A brand that sells through its own web shop wants a pocket selfie camera quadcopter for travellers and friends who want a picture from farther off than an arm reaches. The owner takes it from a pocket, presses one button and tosses it. It hovers by itself, takes the picture and comes back. It flies in dry, calm air, indoors and out.

It travels by parcel and then lives among keys. Most returns of such craft come from hard landings and broken propellers, so it must take a fall, and owners must be able to change a propeller at home. No turning blade may reach past the craft's outline. The same button must stop the propellers at any time.

The brand already sells a carrying sleeve with a power bank. The craft slides into its pocket lengthwise and charges through an ordinary USB-C lead.

| Need | Target or limit |
|---|---|
| Yearly volume | 30,000 |
| Sleeve pocket (fixed) | 85.6 mm wide, 13.6 mm high, square corners |
| Length over everything | at most 115 mm |
| Flying mass, with memory card | at most 65 g |
| Hover on a new, full battery | 6 minutes |
| Full thrust at the end of that flight | at least 1.3 times the weight |
| Camera | 2K video, view of at least 65 degrees |
| Pictures | on a microSD card that a fingernail can pull out |
| Charging | USB-C, 5 V, full within 60 minutes |
| Fall on a hard floor | 1.5 m, any side down, then flies again |
| Propeller change | by the owner, with a hand tool from the box |
| Works cost | at most 45 euros, for a shop price near 150 |

---

The sleeve settles more than anything else. Its pocket is 85.6 x 13.6 mm, so I make the body 85 mm wide and 13 mm high, which leaves 0.3 mm on each side. Into that section must go four rotors, a battery for six minutes and a camera.

**Four rotors in 13 mm**

Folding arms would allow larger propellers, but their blades turn outside the outline and their hinges take the falls. I choose a rigid slab with four ducts. Two ducts side by side must share 85 mm and still leave a way for wires from nose to middle. At 44 mm between centres, with duct walls 38.9 mm across, the neck is about 5 mm wide. The throat has a radius of 18.45 mm and the propeller 17.7 mm, so the tips run about 0.8 mm from the wall. Diagonal pairs turn the same way, so their torques cancel in hover and can be unbalanced to yaw.

I aim for 52 g. With walls that a mould can fill, my sum comes to about 57 g, so I size the drives for 57. I estimate 28,100 rpm and 0.76 mN m per rotor in hover, which is 4 x 0.00076 x 2,943 = 9 W at the shafts. Both figures need a thrust stand.

A coreless motor of this power is 6 mm across and 17 mm long with 2 mm of shaft. Upright it needs 19 mm, and the pocket gives 13.6. A flat brushless motor could stand under the propeller, but it needs a three-phase bridge of six transistors, 24 for the craft. A brushed motor needs one transistor each. The cost aim decides for brushed motors that lie flat and drive through a right angle.

Each motor points from its hub to the middle of the craft, so its rear end and its leads are inside the body and no wire crosses a duct. Its axis is 4 mm above the underside. The housing round it reaches 7.95 mm, and the blades' trailing edges sweep at about 8.6 mm. A 7 mm can with the same 0.95 mm walls would need 8.9 mm and touch them.

**Gears, shaft and bearings**

The motor gives 0.38 mN m per ampere and is rated for 2 A. At 1:1 and 90 % efficiency, hover would take 0.76 / (0.9 x 0.38) + 0.17 = 2.4 A. With 10 teeth driving 17 it takes 1.5 A. At full throttle near the end of the flight I expect 33,700 rpm, which needs 0.76 x (33.7/28.1)² = 1.1 mN m and 2.1 A, a little over the motor's rating, so it is for short bursts. The board limits each motor to 2.4 A, which gives (2.4 − 0.17) x 0.38 x 1.7 x 0.9 = 1.3 mN m.

The nylon pinion sits above an acetal crown gear, module 0.3, in a closed cup under the hub that keeps hair out. The 1.5 mm shaft runs in two oiled bronze bushes, one in the frame and one in the motor's cap. At 33,700 rpm its surface moves at 2.6 m/s, which such bushes can take, and they cost less than eight miniature ball bearings. A PTFE shim, picked at assembly, leaves 0.05 to 0.1 mm of end play. The crown gear's tips clear the pinion's roots by 0.16 mm, so 0.06 mm is left when the rotor rises by all its play; whether the mouldings keep to that has to be measured.

Propellers press on to the shaft's 1 mm tip and stop on a cone. The 0.6 mm under the hub is for a fork. One dot or two on a blade, and the same on the underside beside the duct, tell the owner which hand goes where.

**Battery between the ducts**

The ducts leave a band 22 mm wide across the middle. A pouch of 60 x 17 x 6.5 mm and 550 mAh lies there. Hover draws 4.8 A in all, so six minutes take 0.48 Ah, or 87 %. A craft of 115 mm could hold a pouch 12 mm wider, but that adds about 9 g and takes the mass past 65 g.

The heights add up with nothing to spare: floor 0.9, room under the board 1.6, board 0.8, foam 1.8, pouch 6.5, tape 0.5 and deck 0.9 make 13.0 mm. The card socket, 1.42 mm high, hangs under the board, and the floor is notched so that a nail gets behind the card's ridge.

In a fall the 13 g pouch is the heaviest loose mass. Four corner fences in the frame and two gusseted walls in the deck stand about 0.3 mm from it, so it can't gather speed before it is caught.

**Two shells and few slides**

At 30,000 a year the plastic pieces are injection moulded, except the lens window, which is cut from acrylic sheet. Frame, deck and motor caps are PC-ABS, for toughness with walls of about 0.9 mm. The frame carries floor, outer wall, lower ducts and motor beds; the deck carries the rounded inlets. Grille windows, USB opening and button hole lie across the joint between the two, so each shell forms its half and needs no slide there. Only the nose needs one, for the lens seat and the light windows. This also serves the cost.

The camera, with a view of 74 degrees, is fixed in the nose. From a pupil of 1.6 mm the view is 3.0 mm wide at the front edge of the hood's hole, 0.95 mm ahead, and that hole is 3.2 mm. A gimbal would add cost and a fine mechanism that falls can break.

**Boards and wires**

The main board lies low across the band. A flow sensor and a rangefinder look through the floor, so the craft can hold its place unaided. A small board in the tail holds the USB-C socket and the switch; another in the nose holds two lights. The camera's flexible circuit and the lights' wires pass the front neck, and three port wires pass the rear one. The lights' plug has a finer pitch than the port's, so the port's 5 V can't be plugged into the lights' socket. The pouch's plug is rated 15 A against 10.3 A at most. While the propellers turn, the controller must cut all four drives at the first press of the button. Holding it for two seconds opens the main switches without the controller's help.

**Assembly and service**

The inner pieces go into the frame from above: bushes and main board first, then spindles, motors and caps, then nose and tail, and the pouch last. Lens ring, hood and window are bonded in from the front. Spigots hold the caps while the craft is turned over once for all 18 screws. The propellers follow, with each shaft's foot backed from below. For repair, six screws free the deck, and it lifts over the propellers.

**Check**

- Volume: moulds, stamping and cold heading suit 30,000 a year.
- Sleeve: met as drawn, 85 x 13 mm in 85.6 x 13.6; the guards must fit in that too.
- Length: met, 102.7 mm of 115 from lens ring to button.
- Mass: met by my sum only without guards, 57 g of 65, though over my own aim of 52. That leaves 8 g for the guards, whose mass has to be worked out; to be weighed.
- Hover for 6 minutes: to be tested; calculated at 87 % of a new pouch without guards, which will take part of the rest.
- Thrust at the end: to be tested; 57 x (33.7/28.1)² = 82 g, or 1.4 times the weight. A worn pouch brings it to about 1.3. This too is without guards: with them and flatter propellers, a new pouch must still give 1.3 x 57 = 74 g, and 1.3 g more for each gram they add.
- Camera: met, 2K and 74 degrees where 65 are asked.
- Card: a nail has 1.8 mm behind the ridge; to be tested.
- Charging: 0.55 Ah at 1 A takes 33 minutes plus the taper at the end; to be tested.
- Fall of 1.5 m: to be tested.
- Propeller change: missed until the box has its fork and pin. I estimate 45 N on and off, or 72 N with the tightest bore, and the owner must back the shaft's foot. For that the box needs a steel pin, 1.4 mm thick and 1 mm proud of a small block, which passes the lower bush's bore. Neither pin nor fork is drawn yet: the fork must lift the hub straight against the 72 N and come in past the guards, so it has to be worked out with them. Then the change is to be tested.
- Blades inside the outline: met, 17.7 mm of propeller radius in corners of 20.5 mm.
- Fingers kept off the blades: missed, since they can reach them from above and below. A blocked rotor stops all four. That helps only after a blade has struck, so before release every duct needs a guard above and below that keeps fingers out. Only 0.5 mm is left between the blades and the deck's top, too little for a guard that won't bend on to them under a finger, so flatter propellers, the guards' cost in thrust and the owner's way to the propellers have to be worked out before moulds are ordered. The model doesn't have the guards, the flatter propellers or that way yet.
- Toss, hover, picture and return: not shown; the controller's software has to be written and flown.
- Parcel and keys: not shown. The pouch's maker must supply its UN 38.3 test summary, the guards must keep keys off the blades, and a press in the pocket must not start them.
- Stop by the button: wired, but the stop at the first press rests on the same software; to be tested. A hold of two seconds alone is too long with a hand at the ducts, so it only serves for when the controller fails.
- Cost: not costed; pieces and assembly have to be priced against the 45 euros. Brushed motors, sintered bushes and a single slide in the frame's mould serve it.

The weak spots I accept are no seals against rain or sand, and little thrust to spare in wind. Still open are brushes that wear at 48,000 rpm and small plastic gears whose life is unproven: both have to be run to their end on a bench before release.

design.py (build123d, millimetres) builds the pieces and their assembly, and ends with product, the parts list, where each made piece names the folder of its shop programs. Its other words: bodies: what moves as one, the first standing still; joins: how the copies of a body hold; joints: a tree, each at 0 in the pose drawn; holds_by: the pair that keeps a setting, or hand, or load; stops: copies that meet at the end of a range; couples: gears, screws, belts and cables; followers: pushed along until they touch; cables: drawn only; order: each copy with the way it comes from, and how far; show: about six seconds of the product at work; yearly: how many are made in a year; spec: the ratings, loads, sizes and flows of such a product; drives: what moves each axis; tools: tool points with their payload; balances: it walks, flies, swims or balances; tolerances: datums, sizes and fits that matter, by piece. Part 1 of 2:

FILE: design.py
"""Pocket selfie quadcopter: four ducted rotors in a slab, each driven through a crown gear by a motor that lies flat."""
import functools
import math

from build123d import *


# Body: the camera looks toward -y, the card slot toward +x
WIDTH, LENGTH, HEIGHT = 85, 102, 13
CORNER_R = 20.5  # concentric with the ducts
WALL, RIB, DRAFT, EDGE_R = 0.9, 1.1, 0.75, 0.4
SLOPE = math.tan(math.radians(DRAFT))
PLAY = 0.1  # between mouldings
INNER_R, ROOT_R, BAY_CORNER_R = WALL / 2, 0.25, 0.6  # inside corners of walls, roots of ribs, and the bay's upright corners
RING_LEAD_IN = 0.4  # on the frame's rim; it also clears the radius at the root of the deck's rings
RIM_T, RIM_Z = 0.95, HEIGHT - WALL  # the deck lies on the frame's rim
ROTOR_X, ROTOR_Y = WIDTH / 2 - CORNER_R, LENGTH / 2 - CORNER_R
THROAT_R, MOUTH_R, INLET_Z = 18.45, 19.8, 10.8
SEAM_Z = 8.4  # the frame's duct walls end, the deck's inlet rings begin
DUCT_R = 19.45  # outside of a duct wall at the seam
WEDGE_CUT = 6.4  # the wedges between duct and outer wall end so far from the corner
TAB_Z, TAB_T, SIDE_TAB_W = 6.4, 1, 41.4  # the deck's tabs close the upper half of each opening
TAB_LEAN = 3  # the upright seams at the tabs' ends lean, since the frame's mould shuts along them

# Rotor drive: u runs from the rotor shaft along the motor, toward the middle of the craft
ARM_ANGLE = math.degrees(math.atan2(ROTOR_Y, ROTOR_X))
ROTORS = {  # side, end, direction of the motor, hand (+1 anticlockwise from above)
    "front left": (1, -1, 180 - ARM_ANGLE, 1),
    "front right": (-1, -1, ARM_ANGLE, -1),
    "rear right": (-1, 1, -ARM_ANGLE, 1),
    "rear left": (1, 1, 180 + ARM_ANGLE, -1),
}
STATIONS = [Location((sx * ROTOR_X, sy * ROTOR_Y, 0), angle) for sx, sy, angle, _ in ROTORS.values()]
MOTOR_Z, MOTOR_U = 4, 4.6  # axis, and front face of the can
MOTOR_D, MOTOR_L = 6, 17
MOTOR_SHAFT_D, MOTOR_SHAFT_L, MOTOR_NOSE_D, MOTOR_NOSE_L, MOTOR_RECESS = 0.8, 2, 2.2, 0.5, 0.4
CRUSH_R, SEAT_GAP, SEAT_CRUSH, SEAT_RIBS, LEAD_IN = 0.2, 0.05, 0.015, 4, 0.15  # bushes and spigots sit on crush ribs
MOTOR_CRUSH, MOTOR_RIB_R, MOTOR_RIB_L, MOTOR_RIB_U, MOTOR_RIB_ANGLE = 0.08, 0.4, 0.5, (5.5, 10.3), 40  # the cap seats hard on the bed; four crush ribs, about 12 N each, keep the can from lifting and turning
CRADLE_R, CRADLE_L, PINION_ROOM_R = 3.95, 19, 2.4
HUB_R, HUB_EDGE_R, GEAR_ROOM_R = 4.25, 0.8, 3.3
TOWER_R, TOWER_Z, TOWER_KNEE_Z = 2.2, 9, 5.6  # a pry fork goes between tower and propeller
EAR_U, EAR_V, EAR_D, POST_U = 10.3, 5.1, 3.2, -5.1
EAR_Z, BAR_Z = 1.8, 7.7  # underside of the frame's ears, top of the cap's bar
CAP_SCREWS = [(EAR_U, EAR_V), (EAR_U, -EAR_V), (POST_U, 0)]
SPIGOT_D, SPIGOT_L = 2.05, 0.7  # a push fit, which keeps the cap on until its screws are in
FRONT_WINDOW, REAR_WINDOW = (6.2, 10.2, 2.6), (11.9, 16.2, 4.4)  # from, to, width
NOTCH_W = 8.3  # the cap's end plate fills this gap in the duct wall
STOP_L, STOP_W = 1.5, 2.4  # behind the motor
STRUT_T, STRUT_H, STRUT_ANGLE = 1, 3.7, 120

# Gearing and bearings
MODULE, PINION_TEETH, CROWN_TEETH, PINION_SHIFT, PRESSURE_ANGLE = 0.3, 10, 17, 0.4, 20
RATIO = CROWN_TEETH / PINION_TEETH
PINION_R = MODULE * (PINION_TEETH / 2 + 1 + PINION_SHIFT)
PINION_ROOT_R = PINION_R - 2.6 * MODULE  # both gears' roots are deep enough for the end play
PINION_U, PINION_L, PINION_GRIP = 2.05, 1.85, 0.05  # pressed on the shaft's knurl with about 30 N, until it meets the floor of the bore; its gate's stub has 0.5 to the crown gear's hub
PINION_DEPTH = PINION_U + PINION_L - MOTOR_U + MOTOR_SHAFT_L
CROWN_R, CROWN_WEB, CROWN_HUB_D, CROWN_GRIP, CROWN_Z = 3.1, 0.7, 3.1, 0.05, 1.2
CROWN_GATE_R, STUB_GROOVE_W, STUB_GROOVE_H = 2.3, 1.2, 0.25  # the stub of the gate under the crown gear runs in a groove of the hub's floor
# The mesh presses the rotor down on its flange, and the teeth are laid out for that: contact ratio 1.4, backlash 0.11, and 0.03 at the most end play. They run in silicone grease
CROWN_TOOTH = [(2.45, 0.47, 0.1, 0.7), (2.6, 0.76, 0.11, 0.8), (3.05, 1.03, 0.1, 0.62)]  # radius, root width, tip width, height
BUSH_D, BUSH_L, BUSH_FLANGE_D, BUSH_FLANGE_T, BUSH_PLAY = 2.5, 0.8, 3, 0.2, 0.03
SHAFT_D, SHAFT_L, SHAFT_Z, SHAFT_CHAMFER = 1.5, 12.5, 0.2, 0.15
FLANGE_D, FLANGE_T, FLANGE_Z = 2.3, 0.4, WALL + BUSH_FLANGE_T  # the shaft's flange runs on the lower bush, and the crown gear is pressed down on it
TIP_D, TIP_CHAMFER, TIP_GRIP = 1, 0.1, 0.05  # the propeller goes on and off with about 45 N, and stops on the cone under the tip
BORE_BAND, CROWN_BAND = 0.03, 0.035  # each way, on the pressed bores of pinion and propeller, and of the crown gear
COLLAR_D, COLLAR_END, FLUTES = 1.6, 6.9, (10, 12.1)  # knurled under the crown gear and the propeller, from the shaft's foot
WASHER_D, WASHER_T, WASHER_GRIP, END_PLAY = 2.8, 0.3, 0.02, 0.08  # the washer is a shim, picked from 0.1 to 0.5 in steps of 0.05 to leave 0.05 to 0.1 of end play
CROWN_SEAT = FLANGE_Z + FLANGE_T - CROWN_Z
CROWN_L = TOWER_Z - WALL - BUSH_FLANGE_T - END_PLAY - WASHER_T - CROWN_Z

# Propeller
PROP_R, PROP_HUB_D, PROP_Z, PROP_HUB_H, BLADES = 17.7, 4.2, 9.6, 3.1, 3
BLADE_LAND, CAMBER = 0.55, 0.04
BLADE = [  # radius, leading edge (y, z), trailing edge (y, z), thickness
    (1, (1, 2.4), (-1, 0.7), 1),
    (3, (1.6, 2.6), (-2.2, 0.1), 1),
    (5.5, (2.2, 2.6), (-3.5, -0.5), 0.9),
    (8.5, (2.5, 2.6), (-3.9, -0.7), 0.85),
    (12, (2.4, 2.5), (-3.8, -0.65), 0.85),
    (15, (1.9, 2.3), (-3.6, -0.55), 0.8),
    (18, (0.7, 1.6), (-3.3, -0.4), 0.8),
]
BLADE_ANGLE = 180
HUB_DISH_D, HUB_DISH_H = 2.4, 0.2
DOTS = {1: 1, -1: 2}  # by hand: so many dots mark a propeller's blade, and the underside beside its duct
DOT_R, DOT_DEPTH, DOT_PITCH, BLADE_DOT_AT, BLADE_DOT_TILT, DUCT_DOT_Y = 1.2, 0.15, 1.6, (6, -0.9, 1.65), 28, 8

# Nose
LENS_Z, RING_D, RING_BORE, RING_L, RING_PROUD, RING_CHAMFER = 5.8, 11, 9.9, 1.45, 0.2, 0.1
LENS_SEAT_Y = -LENGTH / 2 - RING_PROUD + RING_L
WINDOW_D, WINDOW_T, HOOD_T, APERTURE_D, BOND = 4.2, 0.5, 1.4, 3.2, 0.05  # the aperture clears a view of 74 degrees from a pupil of 1.6
STUB_RELIEF_D, STUB_RELIEF_L = 8.7, 0.45  # round the barrel's hole: it takes the stub of the hood's gate, however the hood is turned
NOSE_PAD_W, NOSE_PAD_Y = 12.8, -48.85
CAMERA_W, CAMERA_L, CAMERA_Y, BARREL_D, GLASS_D = 8.5, 4.4, -48, 6.5, 2.4
CAMERA_RIB_Y, CAMERA_RIB_W, CAMERA_RIB_Z, CAMERA_FOAM = -42.55, 4.6, 8, (4.5, 6, 1.5)
LIGHT_X, LIGHT_Z, LIGHT_W, GUIDE_L, GUIDE_FLANGE_W, GUIDE_FLANGE_T, GUIDE_GRIP = 10.2, 6, 2.3, 0.65, 3.5, 1.05, 0.04  # the guides lie a little below the face
LIGHT_BOARD_W, LIGHT_BOARD_H, LED_ROOM, LED_H = 23.8, 11, 1.1, 0.8
LIGHT_WIRE_X, LIGHT_WIRE_Z = -7.4, (3.8, 5.8, 7.8)  # the solder joints slide down between nose pad and light guide

# Side grilles
FIELD_W, FIELD_H, GRILLE_L, WING_ROOT_H, WING_TIP_H, WING_R = 20.4, 11, 35.8, 7.4, 4.5, 2.5
VENT_D, VENT_PITCH, VENT_COLUMNS, VENT_ROWS = 1, (2.6, 2.2), 7, 4
GRILLE_X, GRILLE_T, GRILLE_LAP, GRILLE_RIB_Y = 41.35, 1.05, 0.9, 17.3
BACKING_X, BACKING_L, BACKING_H = GRILLE_X - PLAY - RIB / 2, 18, 1.1  # ribs behind the middle field
SLOT_W, SLOT_Z, NAIL_NOTCH = 12.4, 2.4, 4  # a nail has 1.8 of room behind the card's ridge
FLOOR_VENT, FLOOR_VENT_PITCH, FLOOR_VENTS = (11, 1.2), 3, 5  # under the video processor

# Tail
TAIL_TAB_X, TAIL_TAB_W = -1.6, 20
USB_X, USB_Y, USB_W, USB_H, USB_L = 1.6, 50.7, 8.94, 3.2, 6.8
USB_MOUTH, USB_TONGUE = (8.34, 2.56, 6.2), (6.7, 0.7, 4.5)  # USB Type-C receptacle
USB_RECESS, USB_LEG_X, USB_LEG_Y = (10.6, 4.8), 4.32, (-6.4, -2.6)
BUTTON_X, BUTTON_Y, BUTTON_W, BUTTON_H, BUTTON_L, BUTTON_LAP, BUTTON_FLANGE_T = -7, 49.95, 4.6, 2.3, 1.55, 0.7, 0.9  # it stands 0.6 proud and clicks after 0.35
SWITCH_BODY, SWITCH_BOSS, PLUNGER, FREE_PLAY = (3, 2.5, 1.2), (0.7, 0.5), (1.7, 0.7, 0.7), 0.15  # the free play keeps the switch open at any tolerance
SWITCH_CLICK, SWITCH_TRAVEL = 0.2, 0.4
BUTTON_STROKE = FREE_PLAY + (SWITCH_CLICK + SWITCH_TRAVEL) / 2  # the port board stops it past the click, before the switch bottoms
SWITCH_X, SWITCH_Y = BUTTON_X + 0.3, BUTTON_Y - BUTTON_FLANGE_T - FREE_PLAY - PLUNGER[1] - SWITCH_BODY[1] / 2
PORT_TOP = TAB_Z - USB_H / 2
BUTTON_Z, BUTTON_TAB_W = PORT_TOP + SWITCH_BODY[2] / 2, 7.7  # in line with the plunger; the deck's tab reaches down to it
PORT_WIRES = [(-2.9, 41.3), (0, 41.6), (2.9, 41.3)]
PORT_PIN, PORT_PIN_HOLE = (-4.7, 43.7), 1.3  # locates the board beside the switch, and takes a hard push

# Boards, cell and what holds them
BOARD_T, BOARD_Z, BOARD_GAP, BOARD_HOLE = 0.8, 2.5, 0.35, 1.7
BOARD_TOP = BOARD_Z + BOARD_T
BOARD_L, BOARD_W, TONGUE_Y = 80.4, 30.6, (-26.6, 21.4)
SIDE_SCREWS = [(sx * 37.3, sy * 12.8) for sx in (1, -1) for sy in (1, -1)]
END_SCREW_Y = 38
POSTS = [*((x, y, BOARD_Z, BOARD_TOP) for x, y in SIDE_SCREWS), (0, -END_SCREW_Y, BOARD_TOP, BOARD_TOP), (0, END_SCREW_Y, PORT_TOP - BOARD_T, PORT_TOP)]  # x, y, top of the boss, foot of the post
BOSS_D, BOSS_ROOF, POST_D = 4.9, 1.1, 3
PINS, PIN_D, PIN_HOLE, PIN_POST_D = [(34, -9.4), (-34, 9.4)], 1.2, 1.4, 2.2
RESTS, REST_D = [(0, 18.5), (0, -20.5)], 1.6  # under the board, where plugs press on it
CAP_SCREW, BODY_SCREW = (1.2, 5, 2.3, 1), (1.4, 6, 2.7, 1.16)  # thread, length, head diameter and height
CAP_PILOT, BODY_PILOT, SCREW_PLAY = 0.95, 1.15, 0.15
CELL, CELL_TAPE, CELL_BOARD_L = (60, 17, 6.5), (40, 12, 0.5), 4
CELL_Z = RIM_Z - CELL_TAPE[2] - CELL[2]
CELL_PAD, CELL_PAD_X, CELL_PAD_HOLE, FOAM_CORNER = (8, 15, 2.5), 21.6, 4.4, 1  # open-cell; the right pad's hole shelters the barometer
CELL_GAP, CELL_LEAD_IN = 0.25, 0.5
FENCE_X, FENCE_Y = CELL[0] / 2 + CELL_GAP, CELL[1] / 2 + CELL_GAP  # inner faces of the frame's four corner fences round the cell
FENCE_START, FENCE_RETURN_Y, FENCE_TOP, FENCE_WEBS, LEDGE_L = 22, 7.2, 10.9, (23.5, 28), 2.3
END_WALL_W, END_WALL_H, GUSSET_Y = 13, 5.5, 4  # the deck's walls that take the cell's weight in a fall on one side
SOCKET_L, SOCKET_H, SOCKET_PITCH, PLUG_GRIP = 4.5, 1.5, 1.2, 0.03
SIGNAL_PITCH = 1  # the lights' socket is of a finer series, so that the port's plug with its 5 V doesn't go in
MOTOR_SOCKET, LINK_SOCKET_Y = (3.5, 14.5), 13.4  # middle of the face that the wires leave; all lie clear of the cell
CELL_SOCKET_AT, CELL_SOCKET, CELL_STIFFENER = (-35.8, -3), (2.2, 5, 0.5), (3.6, 6, 0.4)  # Hirose BM50: two power and four signal contacts
CAMERA_SOCKET_Y, CAMERA_SOCKET, CAMERA_STIFFENER = -23.1, (2, 5.3, 0.5), (3, 5.6, 0.4)  # Hirose BM23
AERIAL_AT, AERIAL, AERIAL_T, AERIAL_LEG_W = (36.9, 0), (5.2, 13.8, 3.5), 0.2, 0.9  # Abracon PRO-OB-440
AERIAL_LEGS = [(-1, -2), (-1, -4.2), (1, -4.2), (1, 6.4)]  # side, y
CARD, CARD_X, CARD_DROP = (15, 11, 0.76), 42.3, 0.45  # microSD
CARD_SOCKET, CARD_OUT = (11.4, 12, 1.42), 4
FLOW_W, FLOW_H, FLOW_LENS_D, FLOW_LENS_H = 6, 1.3, 3.6, 0.9
RANGER_Y, RANGER_WINDOW = 13, (5.6, 3.2)
SHIELD, SHIELD_X, SHIELD_T, SHIELD_CORNER = (19, 16, 1.35), 16, 0.2, 0.8

LOW = (Align.CENTER, Align.CENTER, Align.MIN)
HIGH = (Align.CENTER, Align.CENTER, Align.MAX)
FROM_X = (Align.MIN, Align.CENTER)
FROM_Y = (Align.CENTER, Align.MIN)


# ---------------------------------------------------------------- outlines that pieces share
def plan(z, inset=0):
    """The body's drafted outline at height z."""
    inset += (RIM_Z - z) * SLOPE
    with BuildSketch(Plane.XY.offset(z)) as outline:
        RectangleRounded(WIDTH - 2 * inset, LENGTH - 2 * inset, CORNER_R - inset)
    return outline.sketch


def bay_outline():
    """The cross-shaped room between the ducts, just above the seam."""
    inset = RIM_T + (RIM_Z - SEAM_Z - INNER_R) * SLOPE
    with BuildSketch(Plane.XY.offset(SEAM_Z + INNER_R)) as bay:
        Rectangle(WIDTH - 2 * inset, LENGTH - 2 * inset)
        with GridLocations(2 * (ROTOR_X + CORNER_R - WEDGE_CUT), 2 * (ROTOR_Y + CORNER_R - WEDGE_CUT), 2, 2):
            Rectangle(2 * CORNER_R, 2 * CORNER_R, mode=Mode.SUBTRACT)
        with Locations(*STATIONS):
            Circle(DUCT_R, mode=Mode.SUBTRACT)
        fillet(bay.vertices(), BAY_CORNER_R)
    return bay.sketch


@functools.cache
def frame_room():
    """The frame's inside: the room within the rim, and the bay under it"""
    with BuildPart() as room:
        extrude(plan(RIM_Z, RIM_T), amount=SEAM_Z - RIM_Z, taper=DRAFT)
        fillet(room.edges().group_by(Axis.Z)[0], INNER_R)
        extrude(bay_outline(), amount=WALL - SEAM_Z - INNER_R, taper=DRAFT)
        fillet(room.edges().group_by(Axis.Z)[0], INNER_R)
        with Locations(*[at * Pos(0, 0, RIM_Z) for at in STATIONS]):
            Cone(CORNER_R - RIM_T - PLAY, CORNER_R - RIM_T + RING_LEAD_IN, RING_LEAD_IN + PLAY, align=HIGH)
    return room.part


def grille_outline(grow=0, slot=True):
    """Middle field and two wings, about the field's centre."""
    with BuildSketch() as outline:
        half = [(FIELD_W / 2, WING_ROOT_H / 2), (GRILLE_L / 2, WING_TIP_H / 2), (GRILLE_L / 2, -WING_TIP_H / 2), (FIELD_W / 2, -WING_ROOT_H / 2)]
        Polygon(*[(x, -y) for x, y in half], *[(-x, y) for x, y in half], align=None)
        fillet([v for v in outline.vertices() if abs(v.X) > FIELD_W / 2 + 1], WING_R)
        Rectangle(FIELD_W, FIELD_H)
        if slot:
            with Locations((0, SLOT_Z - TAB_Z)):
                Rectangle(SLOT_W, FIELD_H, align=(Align.CENTER, Align.MAX), mode=Mode.SUBTRACT)
        if grow:
            offset(amount=grow, kind=Kind.INTERSECTION)
    return outline.sketch


def side_plane(side, x):
    return Plane((side * x, 0, TAB_Z), x_dir=(0, side, 0), z_dir=(side, 0, 0))


def tail_plane(y):
    return Plane((0, y, TAB_Z), x_dir=(1, 0, 0), z_dir=(0, -1, 0))


@functools.cache
def wall_openings():
    """Grille windows, USB opening and button hole: frame and deck each form one half."""
    with BuildPart() as cut:
        for side in (1, -1):
            extrude(side_plane(side, GRILLE_X - PLAY) * grille_outline(slot=side < 0), amount=3)
        with Locations((GRILLE_X, 0, WALL)):  # the wall's inside radius stops at the notch under the card
            Box(2 * RIM_T, SLOT_W, INNER_R, align=LOW)
        with BuildSketch(tail_plane(LENGTH / 2 + 2)):
            with Locations((USB_X, 0)):
                SlotOverall(USB_W + 2 * PLAY, USB_H + 2 * PLAY)
            with Locations((BUTTON_X, BUTTON_Z - TAB_Z)):
                SlotOverall(BUTTON_W + 3 * PLAY, BUTTON_H + 3 * PLAY)
        extrude(amount=3.2)
        with BuildSketch(tail_plane(USB_Y)):
            with Locations((USB_X, 0)):
                RectangleRounded(*USB_RECESS, 1.2)
        extrude(amount=USB_Y - LENGTH / 2 - 2)
    return cut.part


@functools.cache
def tab_notches(play=PLAY):
    """The room for the deck's tabs in the side and tail walls; without play, the tabs' own outline."""
    with BuildPart() as cut:
        with BuildSketch(Plane.XY.offset(RIM_Z)):
            with GridLocations(WIDTH, 0, 2, 1):
                Rectangle(3.4, SIDE_TAB_W + 2 * play)
            with Locations((TAIL_TAB_X, LENGTH / 2)):
                Rectangle(TAIL_TAB_W + 2 * play, 3.4)
        extrude(amount=TAB_Z + PLAY - play - RIM_Z, taper=TAB_LEAN)
        with BuildSketch(Plane.XY.offset(RIM_Z)):
            with Locations((BUTTON_X, LENGTH / 2)):
                Rectangle(BUTTON_TAB_W + 2 * play, 3.4)
        extrude(amount=BUTTON_Z + PLAY - play - RIM_Z, taper=TAB_LEAN)
    return cut.part


@functools.cache
def nose_openings():
    """Lens seat with its relief, barrel hole and the two light windows."""
    with BuildPart() as cut:
        with BuildSketch(Plane.XZ.offset(-LENS_SEAT_Y)):
            with Locations((0, LENS_Z)):
                Circle(RING_D / 2 + BOND / 2)
        extrude(amount=4)
        with BuildSketch(Plane.XZ.offset(-LENS_SEAT_Y)):
            with Locations((0, LENS_Z)):
                Circle(STUB_RELIEF_D / 2)
        extrude(amount=-STUB_RELIEF_L)
        with BuildSketch(Plane.XZ.offset(-CAMERA_Y)):
            with Locations((0, LENS_Z)):
                Circle(BARREL_D / 2 + PLAY)
            with Locations((LIGHT_X, LIGHT_Z), (-LIGHT_X, LIGHT_Z)):
                Rectangle(LIGHT_W - GUIDE_GRIP, LIGHT_W - GUIDE_GRIP)
        extrude(amount=4 + CAMERA_Y - LENS_SEAT_Y)
    return cut.part


def motor_room(end, gap=0):
    """Turned about the motor's axis: room for the pinion, shoulder, and seat of the can."""
    with BuildPart() as room:
        with BuildSketch(Plane.XY.offset(MOTOR_Z)):
            seat = MOTOR_D / 2 + gap
            Polygon((0, 0), (end, 0), (end, seat), (MOTOR_U, seat), (MOTOR_U, PINION_ROOM_R), (0, PINION_ROOM_R), align=None)
        revolve(axis=Axis((0, 0, MOTOR_Z), (1, 0, 0)))
    return room.part


def ribbed_seat(d, depth):
    """The room of a seat with crush ribs and a lead-in, from its mouth at z = 0 downward"""
    with BuildPart() as seat:
        with BuildSketch():
            Circle(d / 2 + SEAT_GAP)
            with PolarLocations(d / 2 - SEAT_CRUSH + CRUSH_R, SEAT_RIBS, 180 / SEAT_RIBS):
                Circle(CRUSH_R, mode=Mode.SUBTRACT)
        extrude(amount=-depth)
        Cone(d / 2 - 2 * SEAT_GAP, d / 2 + LEAD_IN, LEAD_IN + 2 * SEAT_GAP, align=HIGH)
    return seat.part


def dots(count):
    """Balls in a row along x, each sunk a little below z = 0."""
    with BuildPart() as balls:
        with Locations((0, 0, DOT_R - DOT_DEPTH)):
            with GridLocations(DOT_PITCH, 0, count, 1):
                Sphere(DOT_R, rotation=(90, 0, 0))
    return balls.part


def ears_outline(z):
    """The bar across the motor and the post behind the hub."""
    with BuildSketch(Plane.XY.offset(z)) as ears:
        with Locations((EAR_U, 0)):
            SlotCenterToCenter(2 * EAR_V, EAR_D, rotation=90)
        with Locations((POST_U / 2 - 0.5, 0)):
            SlotCenterToCenter(-POST_U - 1, EAR_D)
    return ears.sketch


# ---------------------------------------------------------------- frame and deck
@functools.cache
def motor_bed():
    """Hub cup, lower half of the cradle, ears and struts of one duct."""
    with BuildPart() as bed:
        with BuildSketch(Plane.XY.offset(MOTOR_Z)):
            Circle(HUB_R)
        extrude(amount=-MOTOR_Z, taper=1)
        fillet(bed.edges().group_by(Axis.Z)[0], HUB_EDGE_R)
        with BuildSketch(Plane.YZ):
            with Locations((0, MOTOR_Z)):
                Circle(CRADLE_R)
                Rectangle(2 * HUB_R, HUB_R, align=FROM_Y, mode=Mode.SUBTRACT)
        extrude(amount=CRADLE_L)
        extrude(ears_outline(MOTOR_Z), amount=EAR_Z - MOTOR_Z, taper=1)
        with BuildSketch(Plane.XY.offset(MOTOR_Z)):
            with PolarLocations(GEAR_ROOM_R, 2, STRUT_ANGLE, 360 - 2 * STRUT_ANGLE, endpoint=True):
                Rectangle(CRADLE_L - GEAR_ROOM_R, STRUT_T, align=FROM_X)
        extrude(amount=-STRUT_H, taper=DRAFT)
    return bed.part


@functools.cache
def bed_room():
    """What one motor bed leaves open from above."""
    with BuildPart() as room:
        add(motor_room(MOTOR_U + MOTOR_L))
        with BuildSketch(Plane.XY.offset(WALL)):
            Circle(GEAR_ROOM_R)
        extrude(amount=MOTOR_Z, taper=-DRAFT)
        with BuildSketch(Plane.XZ):
            with Locations((CROWN_GATE_R, WALL)):
                RectangleRounded(STUB_GROOVE_W, 2 * STUB_GROOVE_H, STUB_GROOVE_H - PLAY / 2)
        revolve(axis=Axis.Z)
        with Locations((0, 0, WALL)):
            add(ribbed_seat(BUSH_D, WALL))
        with BuildSketch(Plane.XY.offset(MOTOR_Z)):
            with Locations((THROAT_R - 1.5, 0)):
                Rectangle(3, NOTCH_W, align=FROM_X)
        extrude(amount=SEAM_Z - MOTOR_Z + PLAY, taper=-DRAFT)
        with Locations(*[(u, v, MOTOR_Z) for u, v in CAP_SCREWS]):
            add(ribbed_seat(SPIGOT_D, SPIGOT_L + PLAY))
    return room.part


@functools.cache
def bed_holes():
    """What one motor bed leaves open from below"""
    with BuildPart() as holes:
        start, end, width = REAR_WINDOW
        with Locations(((start + end) / 2, 0, 0)):
            Box(end - start, width, MOTOR_Z - 1, align=LOW)
        with Locations(*CAP_SCREWS):
            Cylinder((CAP_SCREW[0] + SCREW_PLAY) / 2, MOTOR_Z, align=LOW)
            Cylinder(CAP_SCREW[2] / 2 + PLAY, EAR_Z, align=LOW)
    return holes.part


@functools.cache
def floor_holes():
    """Screw wells, sensor windows, vents and the notch for a fingernail under the card."""
    with BuildPart() as holes:
        for x, y, top, _ in POSTS:
            with BuildSketch(Plane.XY.offset(top - BOSS_ROOF)):
                with Locations((x, y)):
                    Circle(BODY_SCREW[2] / 2 + PLAY)
            extrude(amount=BOSS_ROOF - top, taper=-1)
            with Locations((x, y, 0)):
                Cylinder((BODY_SCREW[0] + SCREW_PLAY) / 2, top, align=LOW)
        with BuildSketch():
            Circle(FLOW_LENS_D / 2 + 0.3)
            with Locations((0, RANGER_Y)):
                RectangleRounded(*RANGER_WINDOW, 0.5)
            with Locations((SHIELD_X, 0)):
                with GridLocations(FLOOR_VENT_PITCH, 0, FLOOR_VENTS, 1):
                    SlotOverall(*FLOOR_VENT, rotation=90)
            with Locations((WIDTH / 2, 0)):
                RectangleRounded(2 * NAIL_NOTCH, SLOT_W, 0.5)
        extrude(amount=WALL)
    return holes.part


@functools.cache
def cell_fences():
    """An angle round each corner of the cell, tied to its duct by two webs, with a ledge for the main board"""
    with BuildPart() as fences:
        with BuildSketch(Plane.XY.offset(WALL)):
            Polygon((FENCE_START, FENCE_Y), (FENCE_X, FENCE_Y), (FENCE_X, FENCE_RETURN_Y), (FENCE_X + RIB, FENCE_RETURN_Y), (FENCE_X + RIB, FENCE_Y + RIB), (FENCE_START, FENCE_Y + RIB), align=None)
            with Locations(*[(x, FENCE_Y) for x in FENCE_WEBS]):
                Rectangle(RIB, ROTOR_Y - FENCE_Y - CORNER_R + 3, align=FROM_Y)
        extrude(amount=FENCE_TOP - WALL, taper=DRAFT)
        with Locations((ROTOR_X, ROTOR_Y, 0)):
            Cylinder(DUCT_R - 0.4, SEAM_Z, align=LOW, mode=Mode.SUBTRACT)
        with Locations((ROTOR_X, ROTOR_Y, SEAM_Z)):  # room for the deck's ring
            Cone(DUCT_R + 3 * PLAY, DUCT_R + 3 * PLAY + CELL_LEAD_IN, FENCE_TOP - SEAM_Z, align=LOW, mode=Mode.SUBTRACT)
        with BuildSketch(Plane.XY.offset(FENCE_TOP)):
            Rectangle(2 * (FENCE_X + CELL_LEAD_IN + PLAY), 2 * (FENCE_Y + CELL_LEAD_IN + PLAY))
        extrude(amount=-4 * CELL_LEAD_IN, taper=30, mode=Mode.SUBTRACT)
        with BuildSketch(Plane.XY.offset(WALL)):
            with Locations((FENCE_X - LEDGE_L, FENCE_RETURN_Y)):
                Rectangle(LEDGE_L + RIB / 2, FENCE_Y + RIB / 2 - FENCE_RETURN_Y, align=(Align.MIN, Align.MIN))
        extrude(amount=BOARD_Z - WALL, taper=DRAFT)
        mirror(about=Plane.XZ)
        mirror(about=Plane.YZ)
    return fences.part


@functools.cache
def make_frame():
    with BuildPart() as frame:
        extrude(plan(RIM_Z), amount=-RIM_Z, taper=DRAFT)
        fillet(frame.edges().group_by(Axis.Z)[0], EDGE_R)
        add(frame_room(), mode=Mode.SUBTRACT)
        # ducts, narrowest at the motor's axis
        with BuildPart(mode=Mode.PRIVATE) as duct:
            with BuildSketch(Plane.XZ):
                Polygon((0, 0), (THROAT_R + 0.25, 0), (THROAT_R + MOTOR_Z * SLOPE, 0.2), (THROAT_R, MOTOR_Z),
                        (THROAT_R + (SEAM_Z - MOTOR_Z) * SLOPE, SEAM_Z), (0, SEAM_Z), align=None)
            revolve(axis=Axis.Z)
        with Locations(*STATIONS):
            add(duct.part, mode=Mode.SUBTRACT)
            add(motor_bed())
        # motor stops, board pins and rests, and screw bosses
        with BuildSketch(Plane.XY.offset(WALL)):
            with Locations(*STATIONS):
                with Locations((MOTOR_U + MOTOR_L + PLAY, 0)):
                    Rectangle(STOP_L, STOP_W, align=FROM_X)
            with Locations(*RESTS):
                Circle(REST_D / 2)
        extrude(amount=BOARD_Z - WALL, taper=1)
        for (x, y), top in (*((at, BOARD_Z) for at in PINS), (PORT_PIN, PORT_TOP - BOARD_T)):
            with Locations((x, y, top)):
                Cone(PIN_POST_D / 2, PIN_POST_D / 2 - (top - WALL) * SLOPE, top - WALL, align=HIGH)
                Cone(PIN_D / 2, PIN_D / 2 - PLAY, BOARD_T + 0.3, align=LOW)
        add(cell_fences())
        for x, y, top, _ in POSTS:
            with BuildSketch(Plane.XY.offset(WALL)):
                with Locations((x, y)):
                    Circle(BOSS_D / 2)
            extrude(amount=top - WALL, taper=1)
            fillet(frame.edges(Select.LAST).filter_by(Plane.XY).group_by(Axis.Z)[0], ROOT_R)
        # ribs behind the grilles, under the port board, under and behind the camera
        rib_start = ROTOR_X + math.sqrt((DUCT_R - 0.4) ** 2 - (ROTOR_Y - GRILLE_RIB_Y) ** 2)
        rib_end = GRILLE_X - GRILLE_LAP - PLAY
        ribs = [
            ([(sx * (rib_start + rib_end) / 2, sy * GRILLE_RIB_Y) for sx in (1, -1) for sy in (1, -1)], (rib_end - rib_start, RIB), TAB_Z + 1),
            ([(sx * BACKING_X, sy * (BACKING_L + SLOT_W) / 4) for sx in (1, -1) for sy in (1, -1)], (RIB, (BACKING_L - SLOT_W) / 2), WALL + BACKING_H),
            ([(x, SWITCH_Y) for x in (USB_X, SWITCH_X)], (RIB, 2.6), PORT_TOP - BOARD_T),
            ([(sx * CAMERA_W / 3, CAMERA_Y + CAMERA_L / 2) for sx in (1, -1)], (RIB, CAMERA_L - 1), LENS_Z - CAMERA_W / 2),
            ([(0, CAMERA_RIB_Y + RIB / 2)], (CAMERA_RIB_W, RIB), CAMERA_RIB_Z),
            ([(0, NOSE_PAD_Y - 0.75)], (NOSE_PAD_W, 1.5), RIM_Z - 0.2),
        ]
        for places, size, top in ribs:
            with BuildSketch(Plane.XY.offset(WALL)):
                with Locations(*places):
                    Rectangle(*size)
            extrude(amount=top - WALL, taper=DRAFT)
        with Locations(*STATIONS):
            add(bed_room(), mode=Mode.SUBTRACT)
            add(bed_holes(), mode=Mode.SUBTRACT)
        for cut in (tab_notches(), wall_openings(), nose_openings(), floor_holes()):
            add(cut, mode=Mode.SUBTRACT)
        for sx, sy, _, hand in ROTORS.values():
            with Locations(Location((sx * ROTOR_X, sy * DUCT_DOT_Y, 0), (180, 0, 0))):
                add(dots(DOTS[hand]), mode=Mode.SUBTRACT)
    return frame.part


@functools.cache
def inlet():
    """The air's way through the deck: a drafted throat that opens in a quarter ellipse."""
    with BuildPart() as air:
        with BuildSketch(Plane.XZ):
            with BuildLine():
                low, high = THROAT_R + (SEAM_Z - MOTOR_Z) * SLOPE, THROAT_R + (INLET_Z - MOTOR_Z) * SLOPE
                Polyline((MOUTH_R, HEIGHT), (0, HEIGHT), (0, SEAM_Z), (low, SEAM_Z), (high, INLET_Z))
                Bezier((high, INLET_Z), (high + 0.02, HEIGHT), (MOUTH_R, HEIGHT), weights=[1, math.sqrt(0.5), 1])
            make_face()
        revolve(axis=Axis.Z)
    return air.part


@functools.cache
def make_deck():
    with BuildPart() as deck:
        extrude(plan(RIM_Z), amount=WALL, taper=DRAFT)
        fillet(deck.edges().group_by(Axis.Z)[-1], EDGE_R)
        with BuildSketch(Plane.XY.offset(RIM_Z)):
            with Locations(*STATIONS):
                Circle(CORNER_R - RIM_T - 0.8 * PLAY)
        extrude(amount=SEAM_Z + PLAY - RIM_Z, taper=DRAFT)
        fillet(deck.edges(Select.LAST).filter_by(Plane.XY).group_by(Axis.Z)[-1], INNER_R)
        chamfer(deck.edges().group_by(Axis.Z)[0], 0.2)
        with Locations(*STATIONS):
            add(inlet(), mode=Mode.SUBTRACT)
        # tabs that complete the side and tail walls
        with BuildPart():
            extrude(plan(RIM_Z), amount=-RIM_Z, taper=DRAFT)
            with BuildPart(mode=Mode.SUBTRACT) as inside:
                extrude(plan(RIM_Z, TAB_T), amount=-RIM_Z, taper=-DRAFT)
                fillet(inside.edges().group_by(Axis.Z)[-1], INNER_R)
            add(tab_notches(0), mode=Mode.INTERSECT)
        add(wall_openings(), mode=Mode.SUBTRACT)
        # gusseted walls at the cell's ends, with a lead-in
        with BuildPart() as end_wall:
            with BuildSketch(Plane.XY.offset(RIM_Z)):
                with Locations((FENCE_X, 0)):
                    Rectangle(RIB, END_WALL_W, align=FROM_X)
            extrude(amount=-END_WALL_H, taper=DRAFT)
            chamfer(end_wall.edges().group_by(Axis.Z)[0].sort_by(Axis.X)[0], CELL_LEAD_IN)
            with BuildPart() as gussets:
                with BuildSketch(Plane.XY.offset(RIM_Z)):
                    with Locations(*[(FENCE_X + RIB / 2, side * GUSSET_Y) for side in (1, -1)]):
                        Rectangle(BACKING_X - FENCE_X - RIB / 2, RIB - PLAY, align=FROM_X)
                extrude(amount=CELL_LEAD_IN - END_WALL_H, taper=DRAFT)
                split(bisect_by=Plane((BACKING_X, 0, RIM_Z - BACKING_H / 2), z_dir=(-END_WALL_H + BACKING_H, 0, BACKING_X - FENCE_X - RIB)))
            mirror(about=Plane.YZ)
        fillet(deck.edges(Select.LAST).filter_by(Plane.XY).group_by(Axis.Z)[-1], ROOT_R)
        # ribs that back the grilles' upper edges
        with BuildSketch(Plane.XY.offset(RIM_Z)):
            with GridLocations(2 * BACKING_X, 0, 2, 1):
                Rectangle(RIB, BACKING_L)
        extrude(amount=-BACKING_H, taper=DRAFT)
        # screw posts, which also clamp the boards
        for x, y, _, foot in POSTS:
            with Locations((x, y, foot)):
                Cone(POST_D / 2, POST_D / 2 + (RIM_Z - foot) * SLOPE, RIM_Z - foot, align=LOW)
                fillet(deck.edges(Select.LAST).group_by(Axis.Z)[-1], ROOT_R)
                Cone(BODY_PILOT / 2, BODY_PILOT / 2 - (RIM_Z - foot) * SLOPE, RIM_Z - foot - 0.5, align=LOW, mode=Mode.SUBTRACT)
                Cone(BODY_PILOT / 2 + 0.25, BODY_PILOT / 2, 0.3, align=LOW, mode=Mode.SUBTRACT)
    return deck.part


def make_side_grille():
    with BuildPart() as grille:
        extrude(grille_outline(-PLAY), amount=GRILLE_T)
        # flange behind the wings, trapped between wall and rib
        with BuildSketch():
            add(grille_outline(GRILLE_LAP, slot=False))
            add(grille_outline(-GRILLE_LAP, slot=False), mode=Mode.SUBTRACT)
            Rectangle(2 * GRILLE_L, FIELD_H - 1, mode=Mode.INTERSECT)
            Rectangle(FIELD_W - 2 * GRILLE_LAP, 2 * FIELD_H, mode=Mode.SUBTRACT)
        extrude(amount=-GRILLE_LAP)
        with BuildSketch():
            with Locations((0, VENT_PITCH[1] / 2)):
                with GridLocations(*VENT_PITCH, VENT_COLUMNS, VENT_ROWS):
                    Circle(VENT_D / 2)
            with Locations((0, -VENT_PITCH[1] * VENT_ROWS / 2)):
                with GridLocations(VENT_PITCH[0] * (VENT_COLUMNS - 1), 0, 2, 1):
                    Circle(VENT_D / 2)
        extrude(amount=GRILLE_T, mode=Mode.SUBTRACT)
    return grille.part


# ---------------------------------------------------------------- rotor drive
@functools.cache
def cap_room():
    """The inside of the motor cap"""
    with BuildPart() as room:
        add(motor_room(DUCT_R + 1, SEAT_GAP))
        for u in MOTOR_RIB_U:
            with BuildSketch(Plane.YZ.offset(u)):
                with Locations((0, MOTOR_Z)):
                    with PolarLocations(MOTOR_D / 2 - MOTOR_CRUSH + MOTOR_RIB_R, 2, 90 - MOTOR_RIB_ANGLE, 2 * MOTOR_RIB_ANGLE, endpoint=True):
                        Circle(MOTOR_RIB_R)
            extrude(amount=MOTOR_RIB_L / 2, both=True, mode=Mode.SUBTRACT)
        roof = TOWER_Z - WALL
        with BuildSketch(Plane.YZ):
            Polygon((0, MOTOR_Z - 1), (GEAR_ROOM_R, MOTOR_Z - 1), (GEAR_ROOM_R - PLAY, TOWER_KNEE_Z - 0.4), (BUSH_FLANGE_D / 2 + PLAY, roof), (0, roof), align=None)
        revolve(axis=Axis.Z)
        with Locations(Location((0, 0, roof), (180, 0, 0))):
            add(ribbed_seat(BUSH_D, WALL))
        with Locations(*[(u, v, MOTOR_Z - SPIGOT_L) for u, v in CAP_SCREWS]):
            Cylinder(CAP_PILOT / 2, BAR_Z - 0.6 - MOTOR_Z + SPIGOT_L, align=LOW)
            Cone(CAP_SCREW[0] / 2, CAP_PILOT / 2, LEAD_IN, align=LOW)
    return room.part


@functools.cache
def make_motor_cap():
    with BuildPart() as cap:
        with BuildSketch(Plane.YZ):
            with Locations((0, MOTOR_Z)):
                Circle(CRADLE_R)
                Rectangle(2 * HUB_R, HUB_R, align=(Align.CENTER, Align.MAX), mode=Mode.SUBTRACT)
        extrude(amount=CRADLE_L)
        with Locations((EAR_U, 0, BAR_Z)):
            Box(EAR_D, 2 * HUB_R, 1, align=LOW, mode=Mode.SUBTRACT)
        extrude(ears_outline(MOTOR_Z), amount=BAR_Z - MOTOR_Z, taper=1)
        # tower over the gears
        with BuildSketch(Plane.YZ) as tower:
            Polygon((0, MOTOR_Z), (HUB_R, MOTOR_Z), (HUB_R - 0.05, TOWER_KNEE_Z), (TOWER_R, TOWER_Z), (0, TOWER_Z), align=None)
            fillet(tower.vertices().sort_by(Axis.X)[-2], 2)
        revolve(axis=Axis.Z)
        # end plate, flush with the duct wall
        with BuildSketch(Plane.XY.offset(MOTOR_Z)):
            Circle(DUCT_R + 0.05)
            Circle(THROAT_R, mode=Mode.SUBTRACT)
            Rectangle(2 * DUCT_R, NOTCH_W - 2 * PLAY, align=FROM_X, mode=Mode.INTERSECT)
        extrude(amount=SEAM_Z - MOTOR_Z, taper=DRAFT)
        with Locations(*[(u, v, MOTOR_Z - SPIGOT_L) for u, v in CAP_SCREWS]):
            Cylinder(SPIGOT_D / 2, 2 * SPIGOT_L, align=LOW)
        chamfer(cap.edges().group_by(Axis.Z)[0], LEAD_IN)
        add(cap_room(), mode=Mode.SUBTRACT)
        with BuildSketch(Plane.XY.offset(MOTOR_Z + 1)):
            for start, end, width in (FRONT_WINDOW, REAR_WINDOW):
                with Locations((start, 0)):
                    Rectangle(end - start, width, align=FROM_X)
        extrude(amount=HUB_R, mode=Mode.SUBTRACT)
    return cap.part


def blade_section(radius, lead, trail, thick):
    """A cambered aerofoil with a small land at each edge."""
    lead, trail = Vector(*lead), Vector(*trail)
    chord = lead - trail
    normal, middle, land = Vector(-chord.Y, chord.X).normalized(), (lead + trail) / 2, Vector(0, BLADE_LAND / 2)
    bulge = (thick - BLADE_LAND) / 2
    with BuildSketch(Plane.YZ.offset(radius)) as section:
        with BuildLine():
            ThreePointArc(lead + land, middle + land + normal * (CAMBER * chord.length + bulge), trail + land)
            Line(trail + land, trail - land)
            ThreePointArc(trail - land, middle - land + normal * (CAMBER * chord.length - bulge), lead - land)
            Line(lead - land, lead + land)
        make_face()
    return section.sketch


def propeller(dot_count):
    """Turns anticlockwise. The bore's lead-in sits on the shaft's cone."""
    with BuildPart() as prop:
        with BuildPart(mode=Mode.PRIVATE) as blade:
            loft([blade_section(*row) for row in BLADE])
            Cylinder(PROP_R, HEIGHT, rotation=(0, 0, 180), mode=Mode.INTERSECT)
        Cylinder(PROP_HUB_D / 2, PROP_HUB_H, rotation=(0, 0, 60), align=LOW)
        fillet(prop.edges().group_by(Axis.Z)[-1], 0.15)
        with PolarLocations(0, BLADES):
            add(blade.part)
        bore = TIP_D - TIP_GRIP
        Cylinder(bore / 2, PROP_HUB_H, align=LOW, mode=Mode.SUBTRACT)
        Cone(SHAFT_D / 2, bore / 2, (SHAFT_D - bore) / 2, align=LOW, mode=Mode.SUBTRACT)
        with Locations((0, 0, PROP_HUB_H)):
            Cone(HUB_DISH_D / 2 - HUB_DISH_H, HUB_DISH_D / 2, HUB_DISH_H, align=HIGH, mode=Mode.SUBTRACT)
        with Locations(Rot(0, 0, 360 / BLADES) * Location(BLADE_DOT_AT, (BLADE_DOT_TILT, 0, 0))):
            add(dots(dot_count), mode=Mode.SUBTRACT)
    return prop.part


def make_propeller_anticlockwise():
    return propeller(DOTS[1])


def make_propeller_clockwise():
    with BuildPart() as prop:
        mirror(propeller(DOTS[-1]), about=Plane.XZ)
    return prop.part


def make_crown_gear():
    with BuildPart() as gear:
        Cylinder(CROWN_R, CROWN_WEB, align=LOW)
        Cone(CROWN_HUB_D / 2, CROWN_HUB_D / 2 - CROWN_L * SLOPE, CROWN_L, align=LOW)
        with BuildPart(mode=Mode.PRIVATE) as tooth:
            for radius, root, tip, height in CROWN_TOOTH:
                with BuildSketch(Plane.YZ.offset(radius)):
                    Polygon((-root / 2, CROWN_WEB), (root / 2, CROWN_WEB), (tip / 2, CROWN_WEB + height), (-tip / 2, CROWN_WEB + height), align=None)
            loft(ruled=True)
        with PolarLocations(0, CROWN_TEETH):
            add(tooth.part)
        bore = COLLAR_D - CROWN_GRIP
        Cylinder(bore / 2, CROWN_L, align=LOW, mode=Mode.SUBTRACT)
        Cylinder(FLANGE_D / 2 + SEAT_GAP, CROWN_SEAT, align=LOW, mode=Mode.SUBTRACT)
        with Locations((0, 0, CROWN_SEAT)):
            Cone(bore / 2 + PLAY, bore / 2, 2 * LEAD_IN, align=LOW, mode=Mode.SUBTRACT)
    return gear.part


def make_pinion():
    pressure, pitch_r = math.radians(PRESSURE_ANGLE), MODULE * PINION_TEETH / 2
    base_r = pitch_r * math.cos(pressure)
    half_tooth = (math.pi / 2 + 2 * PINION_SHIFT * math.tan(pressure)) / PINION_TEETH + math.tan(pressure) - pressure
    flank = []
    for step in range(5):
        radius = base_r + (PINION_R - base_r) * step / 4
        roll = math.acos(base_r / radius)
        flank.append(Vector(radius, 0).rotate(Axis.Z, math.degrees(half_tooth - math.tan(roll) + roll)))
    foot = flank[0] * (0.9 * PINION_ROOT_R / base_r)
    with BuildPart() as pinion:
        with BuildSketch(mode=Mode.PRIVATE) as tooth:
            with BuildLine():
                Polyline((foot.X, 0), foot, flank[0])
                Spline(*flank)
                Line(flank[-1], (flank[-1].X, 0))
                mirror(about=Plane.XZ)
            make_face()
        with BuildSketch():
            Circle(PINION_ROOT_R)
            with PolarLocations(0, PINION_TEETH):
                add(tooth.sketch)
        extrude(amount=PINION_L)
        bore = MOTOR_SHAFT_D - PINION_GRIP  # opens toward the motor
        Cylinder(bore / 2, PINION_DEPTH, align=LOW, mode=Mode.SUBTRACT)
        Cone(bore / 2 + LEAD_IN, bore / 2, LEAD_IN, align=LOW, mode=Mode.SUBTRACT)
    return pinion.part


def make_rotor_shaft():
    with BuildPart() as shaft:
        Cylinder(SHAFT_D / 2, PROP_Z - SHAFT_Z, align=LOW)
        chamfer(shaft.edges().group_by(Axis.Z)[0], SHAFT_CHAMFER)
        with Locations((0, 0, FLANGE_Z - SHAFT_Z)):
            Cylinder(FLANGE_D / 2, FLANGE_T, align=LOW)
            Cylinder(COLLAR_D / 2, COLLAR_END - FLANGE_Z + SHAFT_Z, align=LOW)
        with Locations((0, 0, PROP_Z - SHAFT_Z)):  # the cone also leads the shaft into the cap's bush
            Cone(SHAFT_D / 2, TIP_D / 2, (SHAFT_D - TIP_D) / 2, align=LOW)
            Cylinder(TIP_D / 2, SHAFT_L - PROP_Z + SHAFT_Z, align=LOW)
        chamfer(shaft.edges().group_by(Axis.Z)[-1], TIP_CHAMFER)
    return shaft.part


def make_bush():
    with BuildPart() as bush:
        Cylinder(BUSH_FLANGE_D / 2, BUSH_FLANGE_T, align=LOW)
        Cylinder(BUSH_D / 2, BUSH_L, align=HIGH)
        chamfer(bush.edges().group_by(Axis.Z)[0], LEAD_IN)
        with Locations((0, 0, BUSH_FLANGE_T)):
            CounterSinkHole((SHAFT_D + BUSH_PLAY) / 2, SHAFT_D / 2 + LEAD_IN, counter_sink_angle=90)
    return bush.part


def make_thrust_washer():
    with BuildPart() as washer:
        Cylinder(WASHER_D / 2, WASHER_T, align=LOW)
        Hole((SHAFT_D - WASHER_GRIP) / 2)
    return washer.part


def make_motor_can():
    with BuildPart() as can:
        Cylinder(MOTOR_D / 2, MOTOR_L, align=HIGH)
        fillet(can.edges().group_by(Axis.Z)[-1], 0.3)
        Cylinder(MOTOR_NOSE_D / 2, MOTOR_NOSE_L, align=LOW)
        with Locations((0, 0, -MOTOR_L)):
            Cylinder(MOTOR_D / 2 - 0.5, MOTOR_RECESS, align=LOW, mode=Mode.SUBTRACT)  # the brush cap lies inside the rim
        Hole(MOTOR_SHAFT_D / 2 + 0.03)  # through the brush cap a pin backs the shaft while the pinion is pressed on
    return can.part

def make_motor_shaft():
    with BuildPart() as shaft:
        with Locations((0, 0, MOTOR_SHAFT_L)):
            Cylinder(MOTOR_SHAFT_D / 2, MOTOR_SHAFT_L + MOTOR_L - 2 * MOTOR_RECESS, align=HIGH)
        chamfer(shaft.edges().group_by(Axis.Z)[-1], 0.1)
    return shaft.part


def tapping_screw(d, length, head_d, head_h):
    with BuildPart() as screw:
        Cylinder(head_d / 2, head_h, align=LOW)
        fillet(screw.edges().group_by(Axis.Z)[-1], 0.4 * head_h)
        Cylinder(d / 2, length - 0.8 * d, align=HIGH)
        with Locations((0, 0, -length)):
            Cone(0.1 * d, d / 2, 0.8 * d, align=LOW)
        with BuildSketch(Plane.XY.offset(head_h)):
            Rectangle(d, d / 4)
            Rectangle(d / 4, d)
        extrude(amount=-head_h / 2, mode=Mode.SUBTRACT)
    return screw.part


def make_cap_screw():
    return tapping_screw(*CAP_SCREW)


def make_body_screw():
    return tapping_screw(*BODY_SCREW)


# ---------------------------------------------------------------- nose: z points forward
def make_lens_ring():
    with BuildPart() as ring:
        Cylinder(RING_D / 2, RING_L, align=LOW)
        chamfer(ring.edges().filter_by(GeomType.CIRCLE), RING_CHAMFER)
        Hole(RING_BORE / 2)
    return ring.part


def make_lens_hood():
    with BuildPart() as hood:
        Cylinder(RING_BORE / 2 - BOND, HOOD_T, align=LOW)
        with Locations((0, 0, HOOD_T)):
            CounterBoreHole(APERTURE_D / 2, WINDOW_D / 2 + BOND, WINDOW_T)
    return hood.part


def make_lens_window():
    with BuildPart() as window:
        Cylinder(WINDOW_D / 2, WINDOW_T, align=LOW)
    return window.part


def make_camera():
    with BuildPart() as camera:
        Box(CAMERA_W, CAMERA_W, CAMERA_L, align=HIGH)
        chamfer(camera.edges().filter_by(Axis.Z), 0.4)
        Cylinder(BARREL_D / 2, CAMERA_Y - LENS_SEAT_Y, align=LOW)
        with Locations((0, 0, CAMERA_Y - LENS_SEAT_Y)):
            Cylinder(GLASS_D / 2, 1, align=HIGH, mode=Mode.SUBTRACT)
    return camera.part


def make_camera_lens():
    with BuildPart() as lens:
        Cylinder(GLASS_D / 2, 1, align=HIGH)
        fillet(lens.edges().group_by(Axis.Z)[-1], 0.6)
    return lens.part


def foam_pad(length, width, thickness):
    with BuildPart() as foam:
        with BuildSketch():
            RectangleRounded(length, width, FOAM_CORNER)
        extrude(amount=thickness)
    return foam.part


def make_camera_foam():
    return foam_pad(*CAMERA_FOAM)


def make_light_guide():
    with BuildPart() as guide:
        with Locations((0, 0, GUIDE_L)):
            Box(LIGHT_W, LIGHT_W, GUIDE_L + GUIDE_FLANGE_T - LED_H, align=HIGH)
        chamfer(guide.edges().group_by(Axis.Z)[-1], 0.1)
        with GridLocations((GUIDE_FLANGE_W + LED_ROOM) / 2, 0, 2, 1):  # two ears, with the LED between them
            Box((GUIDE_FLANGE_W - LED_ROOM) / 2, GUIDE_FLANGE_W, GUIDE_FLANGE_T, align=HIGH)
    return guide.part


def light_board_outline():
    """Straddles the camera's barrel; the origin is on the floor's level."""
    with BuildSketch() as outline:
        with Locations((0, WALL + PLAY)):
            RectangleRounded(LIGHT_BOARD_W, LIGHT_BOARD_H, 1, align=FROM_Y)
        SlotCenterToCenter(2 * LENS_Z, BARREL_D + 2 * PLAY, rotation=90, mode=Mode.SUBTRACT)
    return outline.sketch


def make_light_board():
    with BuildPart() as board:
        extrude(light_board_outline(), amount=BOARD_T)
    return board.part


# ---------------------------------------------------------------- tail
def port_board_outline():
    with BuildSketch() as outline:
        with Locations((-1, END_SCREW_Y - 2.4)):
            Rectangle(19, BUTTON_Y - PLAY - END_SCREW_Y + 2.4, align=FROM_Y)
        with Locations((BUTTON_X + BUTTON_W / 2 + BUTTON_LAP + 2 * PLAY, BUTTON_Y)):  # this notch's edge stops a hard push on the button
            Rectangle(2 * BUTTON_W, 2 * (BUTTON_FLANGE_T + BUTTON_STROKE), align=(Align.MAX, Align.CENTER), mode=Mode.SUBTRACT)
        with Locations(*STATIONS):
            Circle(DUCT_R + BOARD_GAP, mode=Mode.SUBTRACT)
        fillet(outline.vertices(), 0.4)
    return outline.sketch


def make_port_board():
    with BuildPart() as board:
        extrude(port_board_outline(), amount=BOARD_T)
        with BuildSketch():
            with Locations((0, END_SCREW_Y)):
                Circle(BOARD_HOLE / 2)
            with Locations(PORT_PIN):
                Circle(PORT_PIN_HOLE / 2)
            with Locations((SWITCH_X, SWITCH_Y)):
                Circle((SWITCH_BOSS[0] + PLAY) / 2)
            with Locations(*[(USB_X + side * USB_LEG_X, USB_Y + y) for side in (1, -1) for y in USB_LEG_Y]):
                SlotOverall(1.2, 0.6, rotation=90)
        extrude(amount=BOARD_T, mode=Mode.SUBTRACT)
    return board.part


def make_usb_socket():
    """The origin is on the board, under the mouth, which faces +y."""
    mouth = Plane((0, 0, USB_H / 2), x_dir=(1, 0, 0), z_dir=(0, -1, 0))
    with BuildPart() as socket:
        with BuildSketch(mouth):
            SlotOverall(USB_W, USB_H)
        extrude(amount=USB_L)
        with BuildSketch(mouth):
            SlotOverall(*USB_MOUTH[:2])
        extrude(amount=USB_MOUTH[2], mode=Mode.SUBTRACT)
        with BuildSketch(mouth.offset(USB_MOUTH[2])):
            Rectangle(*USB_TONGUE[:2])
        extrude(amount=-USB_TONGUE[2])
        with Locations(*[(side * USB_LEG_X, y, -BOARD_T) for side in (1, -1) for y in USB_LEG_Y]):
            Box(0.25, 0.8, BOARD_T + USB_H / 2, align=LOW)
    return socket.part


def make_switch():
    with BuildPart() as switch:
        Box(*SWITCH_BODY, align=LOW)
        Cylinder(SWITCH_BOSS[0] / 2, SWITCH_BOSS[1], align=HIGH)
        with Locations((0, SWITCH_BODY[1] / 2, SWITCH_BODY[2] / 2)):
            Box(PLUNGER[0] + 0.06, 2 * (PLUNGER[1] + SWITCH_TRAVEL), PLUNGER[2] + 0.06, mode=Mode.SUBTRACT)
    return switch.part


def make_switch_plunger():
    with BuildPart() as plunger:
        with Locations((0, SWITCH_BODY[1] / 2, SWITCH_BODY[2] / 2)):
            Box(PLUNGER[0], 2 * PLUNGER[1], PLUNGER[2])
    return plunger.part


def make_button():
    with BuildPart() as button:
        with BuildSketch():
            SlotOverall(BUTTON_W, BUTTON_H)
        extrude(amount=BUTTON_L)
        fillet(button.edges().group_by(Axis.Z)[-1], 0.3)
        with BuildSketch():
            RectangleRounded(BUTTON_W + 2 * BUTTON_LAP, BUTTON_H + 2 * BUTTON_LAP, 0.8)
        extrude(amount=-BUTTON_FLANGE_T)
    return button.part


# ---------------------------------------------------------------- main board and cell
def main_board_outline():
    with BuildSketch() as outline:
        Rectangle(BOARD_L, BOARD_W)
        with Locations((0, TONGUE_Y[0])):
            Rectangle(ROTOR_X, TONGUE_Y[1] - TONGUE_Y[0], align=FROM_Y)
        with Locations(*STATIONS):
            Circle(DUCT_R + BOARD_GAP + PLAY, mode=Mode.SUBTRACT)
            Rectangle(MOTOR_U + MOTOR_L + BOARD_GAP, MOTOR_D + 2 * BOARD_GAP, align=FROM_X, mode=Mode.SUBTRACT)
        with BuildSketch(mode=Mode.SUBTRACT):  # room for the cell's fences
            with Locations((FENCE_X + RIB + BOARD_GAP, FENCE_Y - BOARD_GAP)):
                Rectangle(FENCE_X + RIB - FENCE_START + 2 * BOARD_GAP, BOARD_W, align=(Align.MAX, Align.MIN))
            with Locations((FENCE_X - BOARD_GAP, FENCE_RETURN_Y - BOARD_GAP)):
                Rectangle(RIB + 2 * BOARD_GAP, BOARD_W, align=(Align.MIN, Align.MIN))
            mirror(about=Plane.XZ)
            mirror(about=Plane.YZ)
        fillet(outline.vertices(), 0.5)
    return outline.sketch


def make_main_board():
    with BuildPart() as board:
        extrude(main_board_outline(), amount=BOARD_T)
        with Locations(*SIDE_SCREWS):
            Hole(BOARD_HOLE / 2)
        with Locations(*PINS):
            Hole(PIN_HOLE / 2)
    return board.part


def make_shield_can():
    """Stands on z = 0, with open corners."""
    length, width, height = SHIELD
    with BuildPart() as can:
        for plane, span, run in ((Plane.XZ, length, width), (Plane.YZ, width, length)):
            with BuildSketch(plane) as section:
                Rectangle(span, height, align=FROM_Y)
                fillet(section.vertices().group_by(Axis.Y)[-1], 2 * SHIELD_T)
                with BuildSketch(mode=Mode.SUBTRACT) as inside:
                    Rectangle(span - 2 * SHIELD_T, height - SHIELD_T, align=FROM_Y)
                    fillet(inside.vertices().group_by(Axis.Y)[-1], SHIELD_T)
            extrude(amount=run / 2 - SHIELD_CORNER, both=True)
    return can.part


def wire_socket(poles, pitch=SOCKET_PITCH):
    """A low tray that takes its plug from above; the wires leave at y = 0 toward -y."""
    with BuildPart() as socket:
        Box(pitch * poles + 1.8, SOCKET_L, SOCKET_H - PLAY, align=(Align.CENTER, Align.MIN, Align.MIN))
        add(wire_plug(poles, pitch, PLUG_GRIP), mode=Mode.SUBTRACT)
    return socket.part


def wire_plug(poles, pitch=SOCKET_PITCH, less=0):
    with BuildPart() as plug:
        with BuildSketch(Plane.XY.offset(0.3)):
            Rectangle(pitch * poles, SOCKET_L - 0.6, align=FROM_Y)
            with Locations((0, 0.8)):
                Rectangle(pitch * poles + 0.8 - less, SOCKET_L - 2.2, align=FROM_Y)  # shoulders key it and take the wires' pull
        extrude(amount=SOCKET_H - 0.3)
    return plug.part


def make_motor_socket():
    return wire_socket(2)


def make_motor_plug():
    return wire_plug(2)


def make_link_socket():
    return wire_socket(3)


def make_link_plug():
    return wire_plug(3)


def make_signal_socket():
    return wire_socket(3, SIGNAL_PITCH)


def make_signal_plug():
    return wire_plug(3, SIGNAL_PITCH)


def flex_plug(socket, stiffener, less=0):
    """A board-to-board plug under the stiffener of its flexible circuit."""
    width, length, height = socket
    with BuildPart() as plug:
        with Locations((0, 0, height)):
            Box(*stiffener, align=LOW)
            Box(width - 0.8 - less, length - 1, height - 0.15, align=HIGH)
    return plug.part


def flex_socket(size, stiffener):
    with BuildPart() as socket:
        Box(*size, align=LOW)
        add(flex_plug(size, stiffener, PLUG_GRIP), mode=Mode.SUBTRACT)
    return socket.part


def make_cell_plug():
    return flex_plug(CELL_SOCKET, CELL_STIFFENER)


def make_cell_socket():
    return flex_socket(CELL_SOCKET, CELL_STIFFENER)


def make_camera_plug():
    return flex_plug(CAMERA_SOCKET, CAMERA_STIFFENER)


def make_camera_socket():
    return flex_socket(CAMERA_SOCKET, CAMERA_STIFFENER)


def make_aerial():
    """A stamped plate on four legs, reflowed with the board."""
    width, length, height = AERIAL
    with BuildPart() as aerial:
        with Locations((0, 0, height)):
            Box(width, length, AERIAL_T, align=HIGH)
        for side, y in AERIAL_LEGS:
            with Locations((side * (width - AERIAL_T) / 2, y, 0)):
                Box(AERIAL_T, AERIAL_LEG_W, height, align=LOW)
            with Locations((side * (width - AERIAL_LEG_W) / 2, y, 0)):
                Box(AERIAL_LEG_W, AERIAL_LEG_W, AERIAL_T, align=LOW)
    return aerial.part
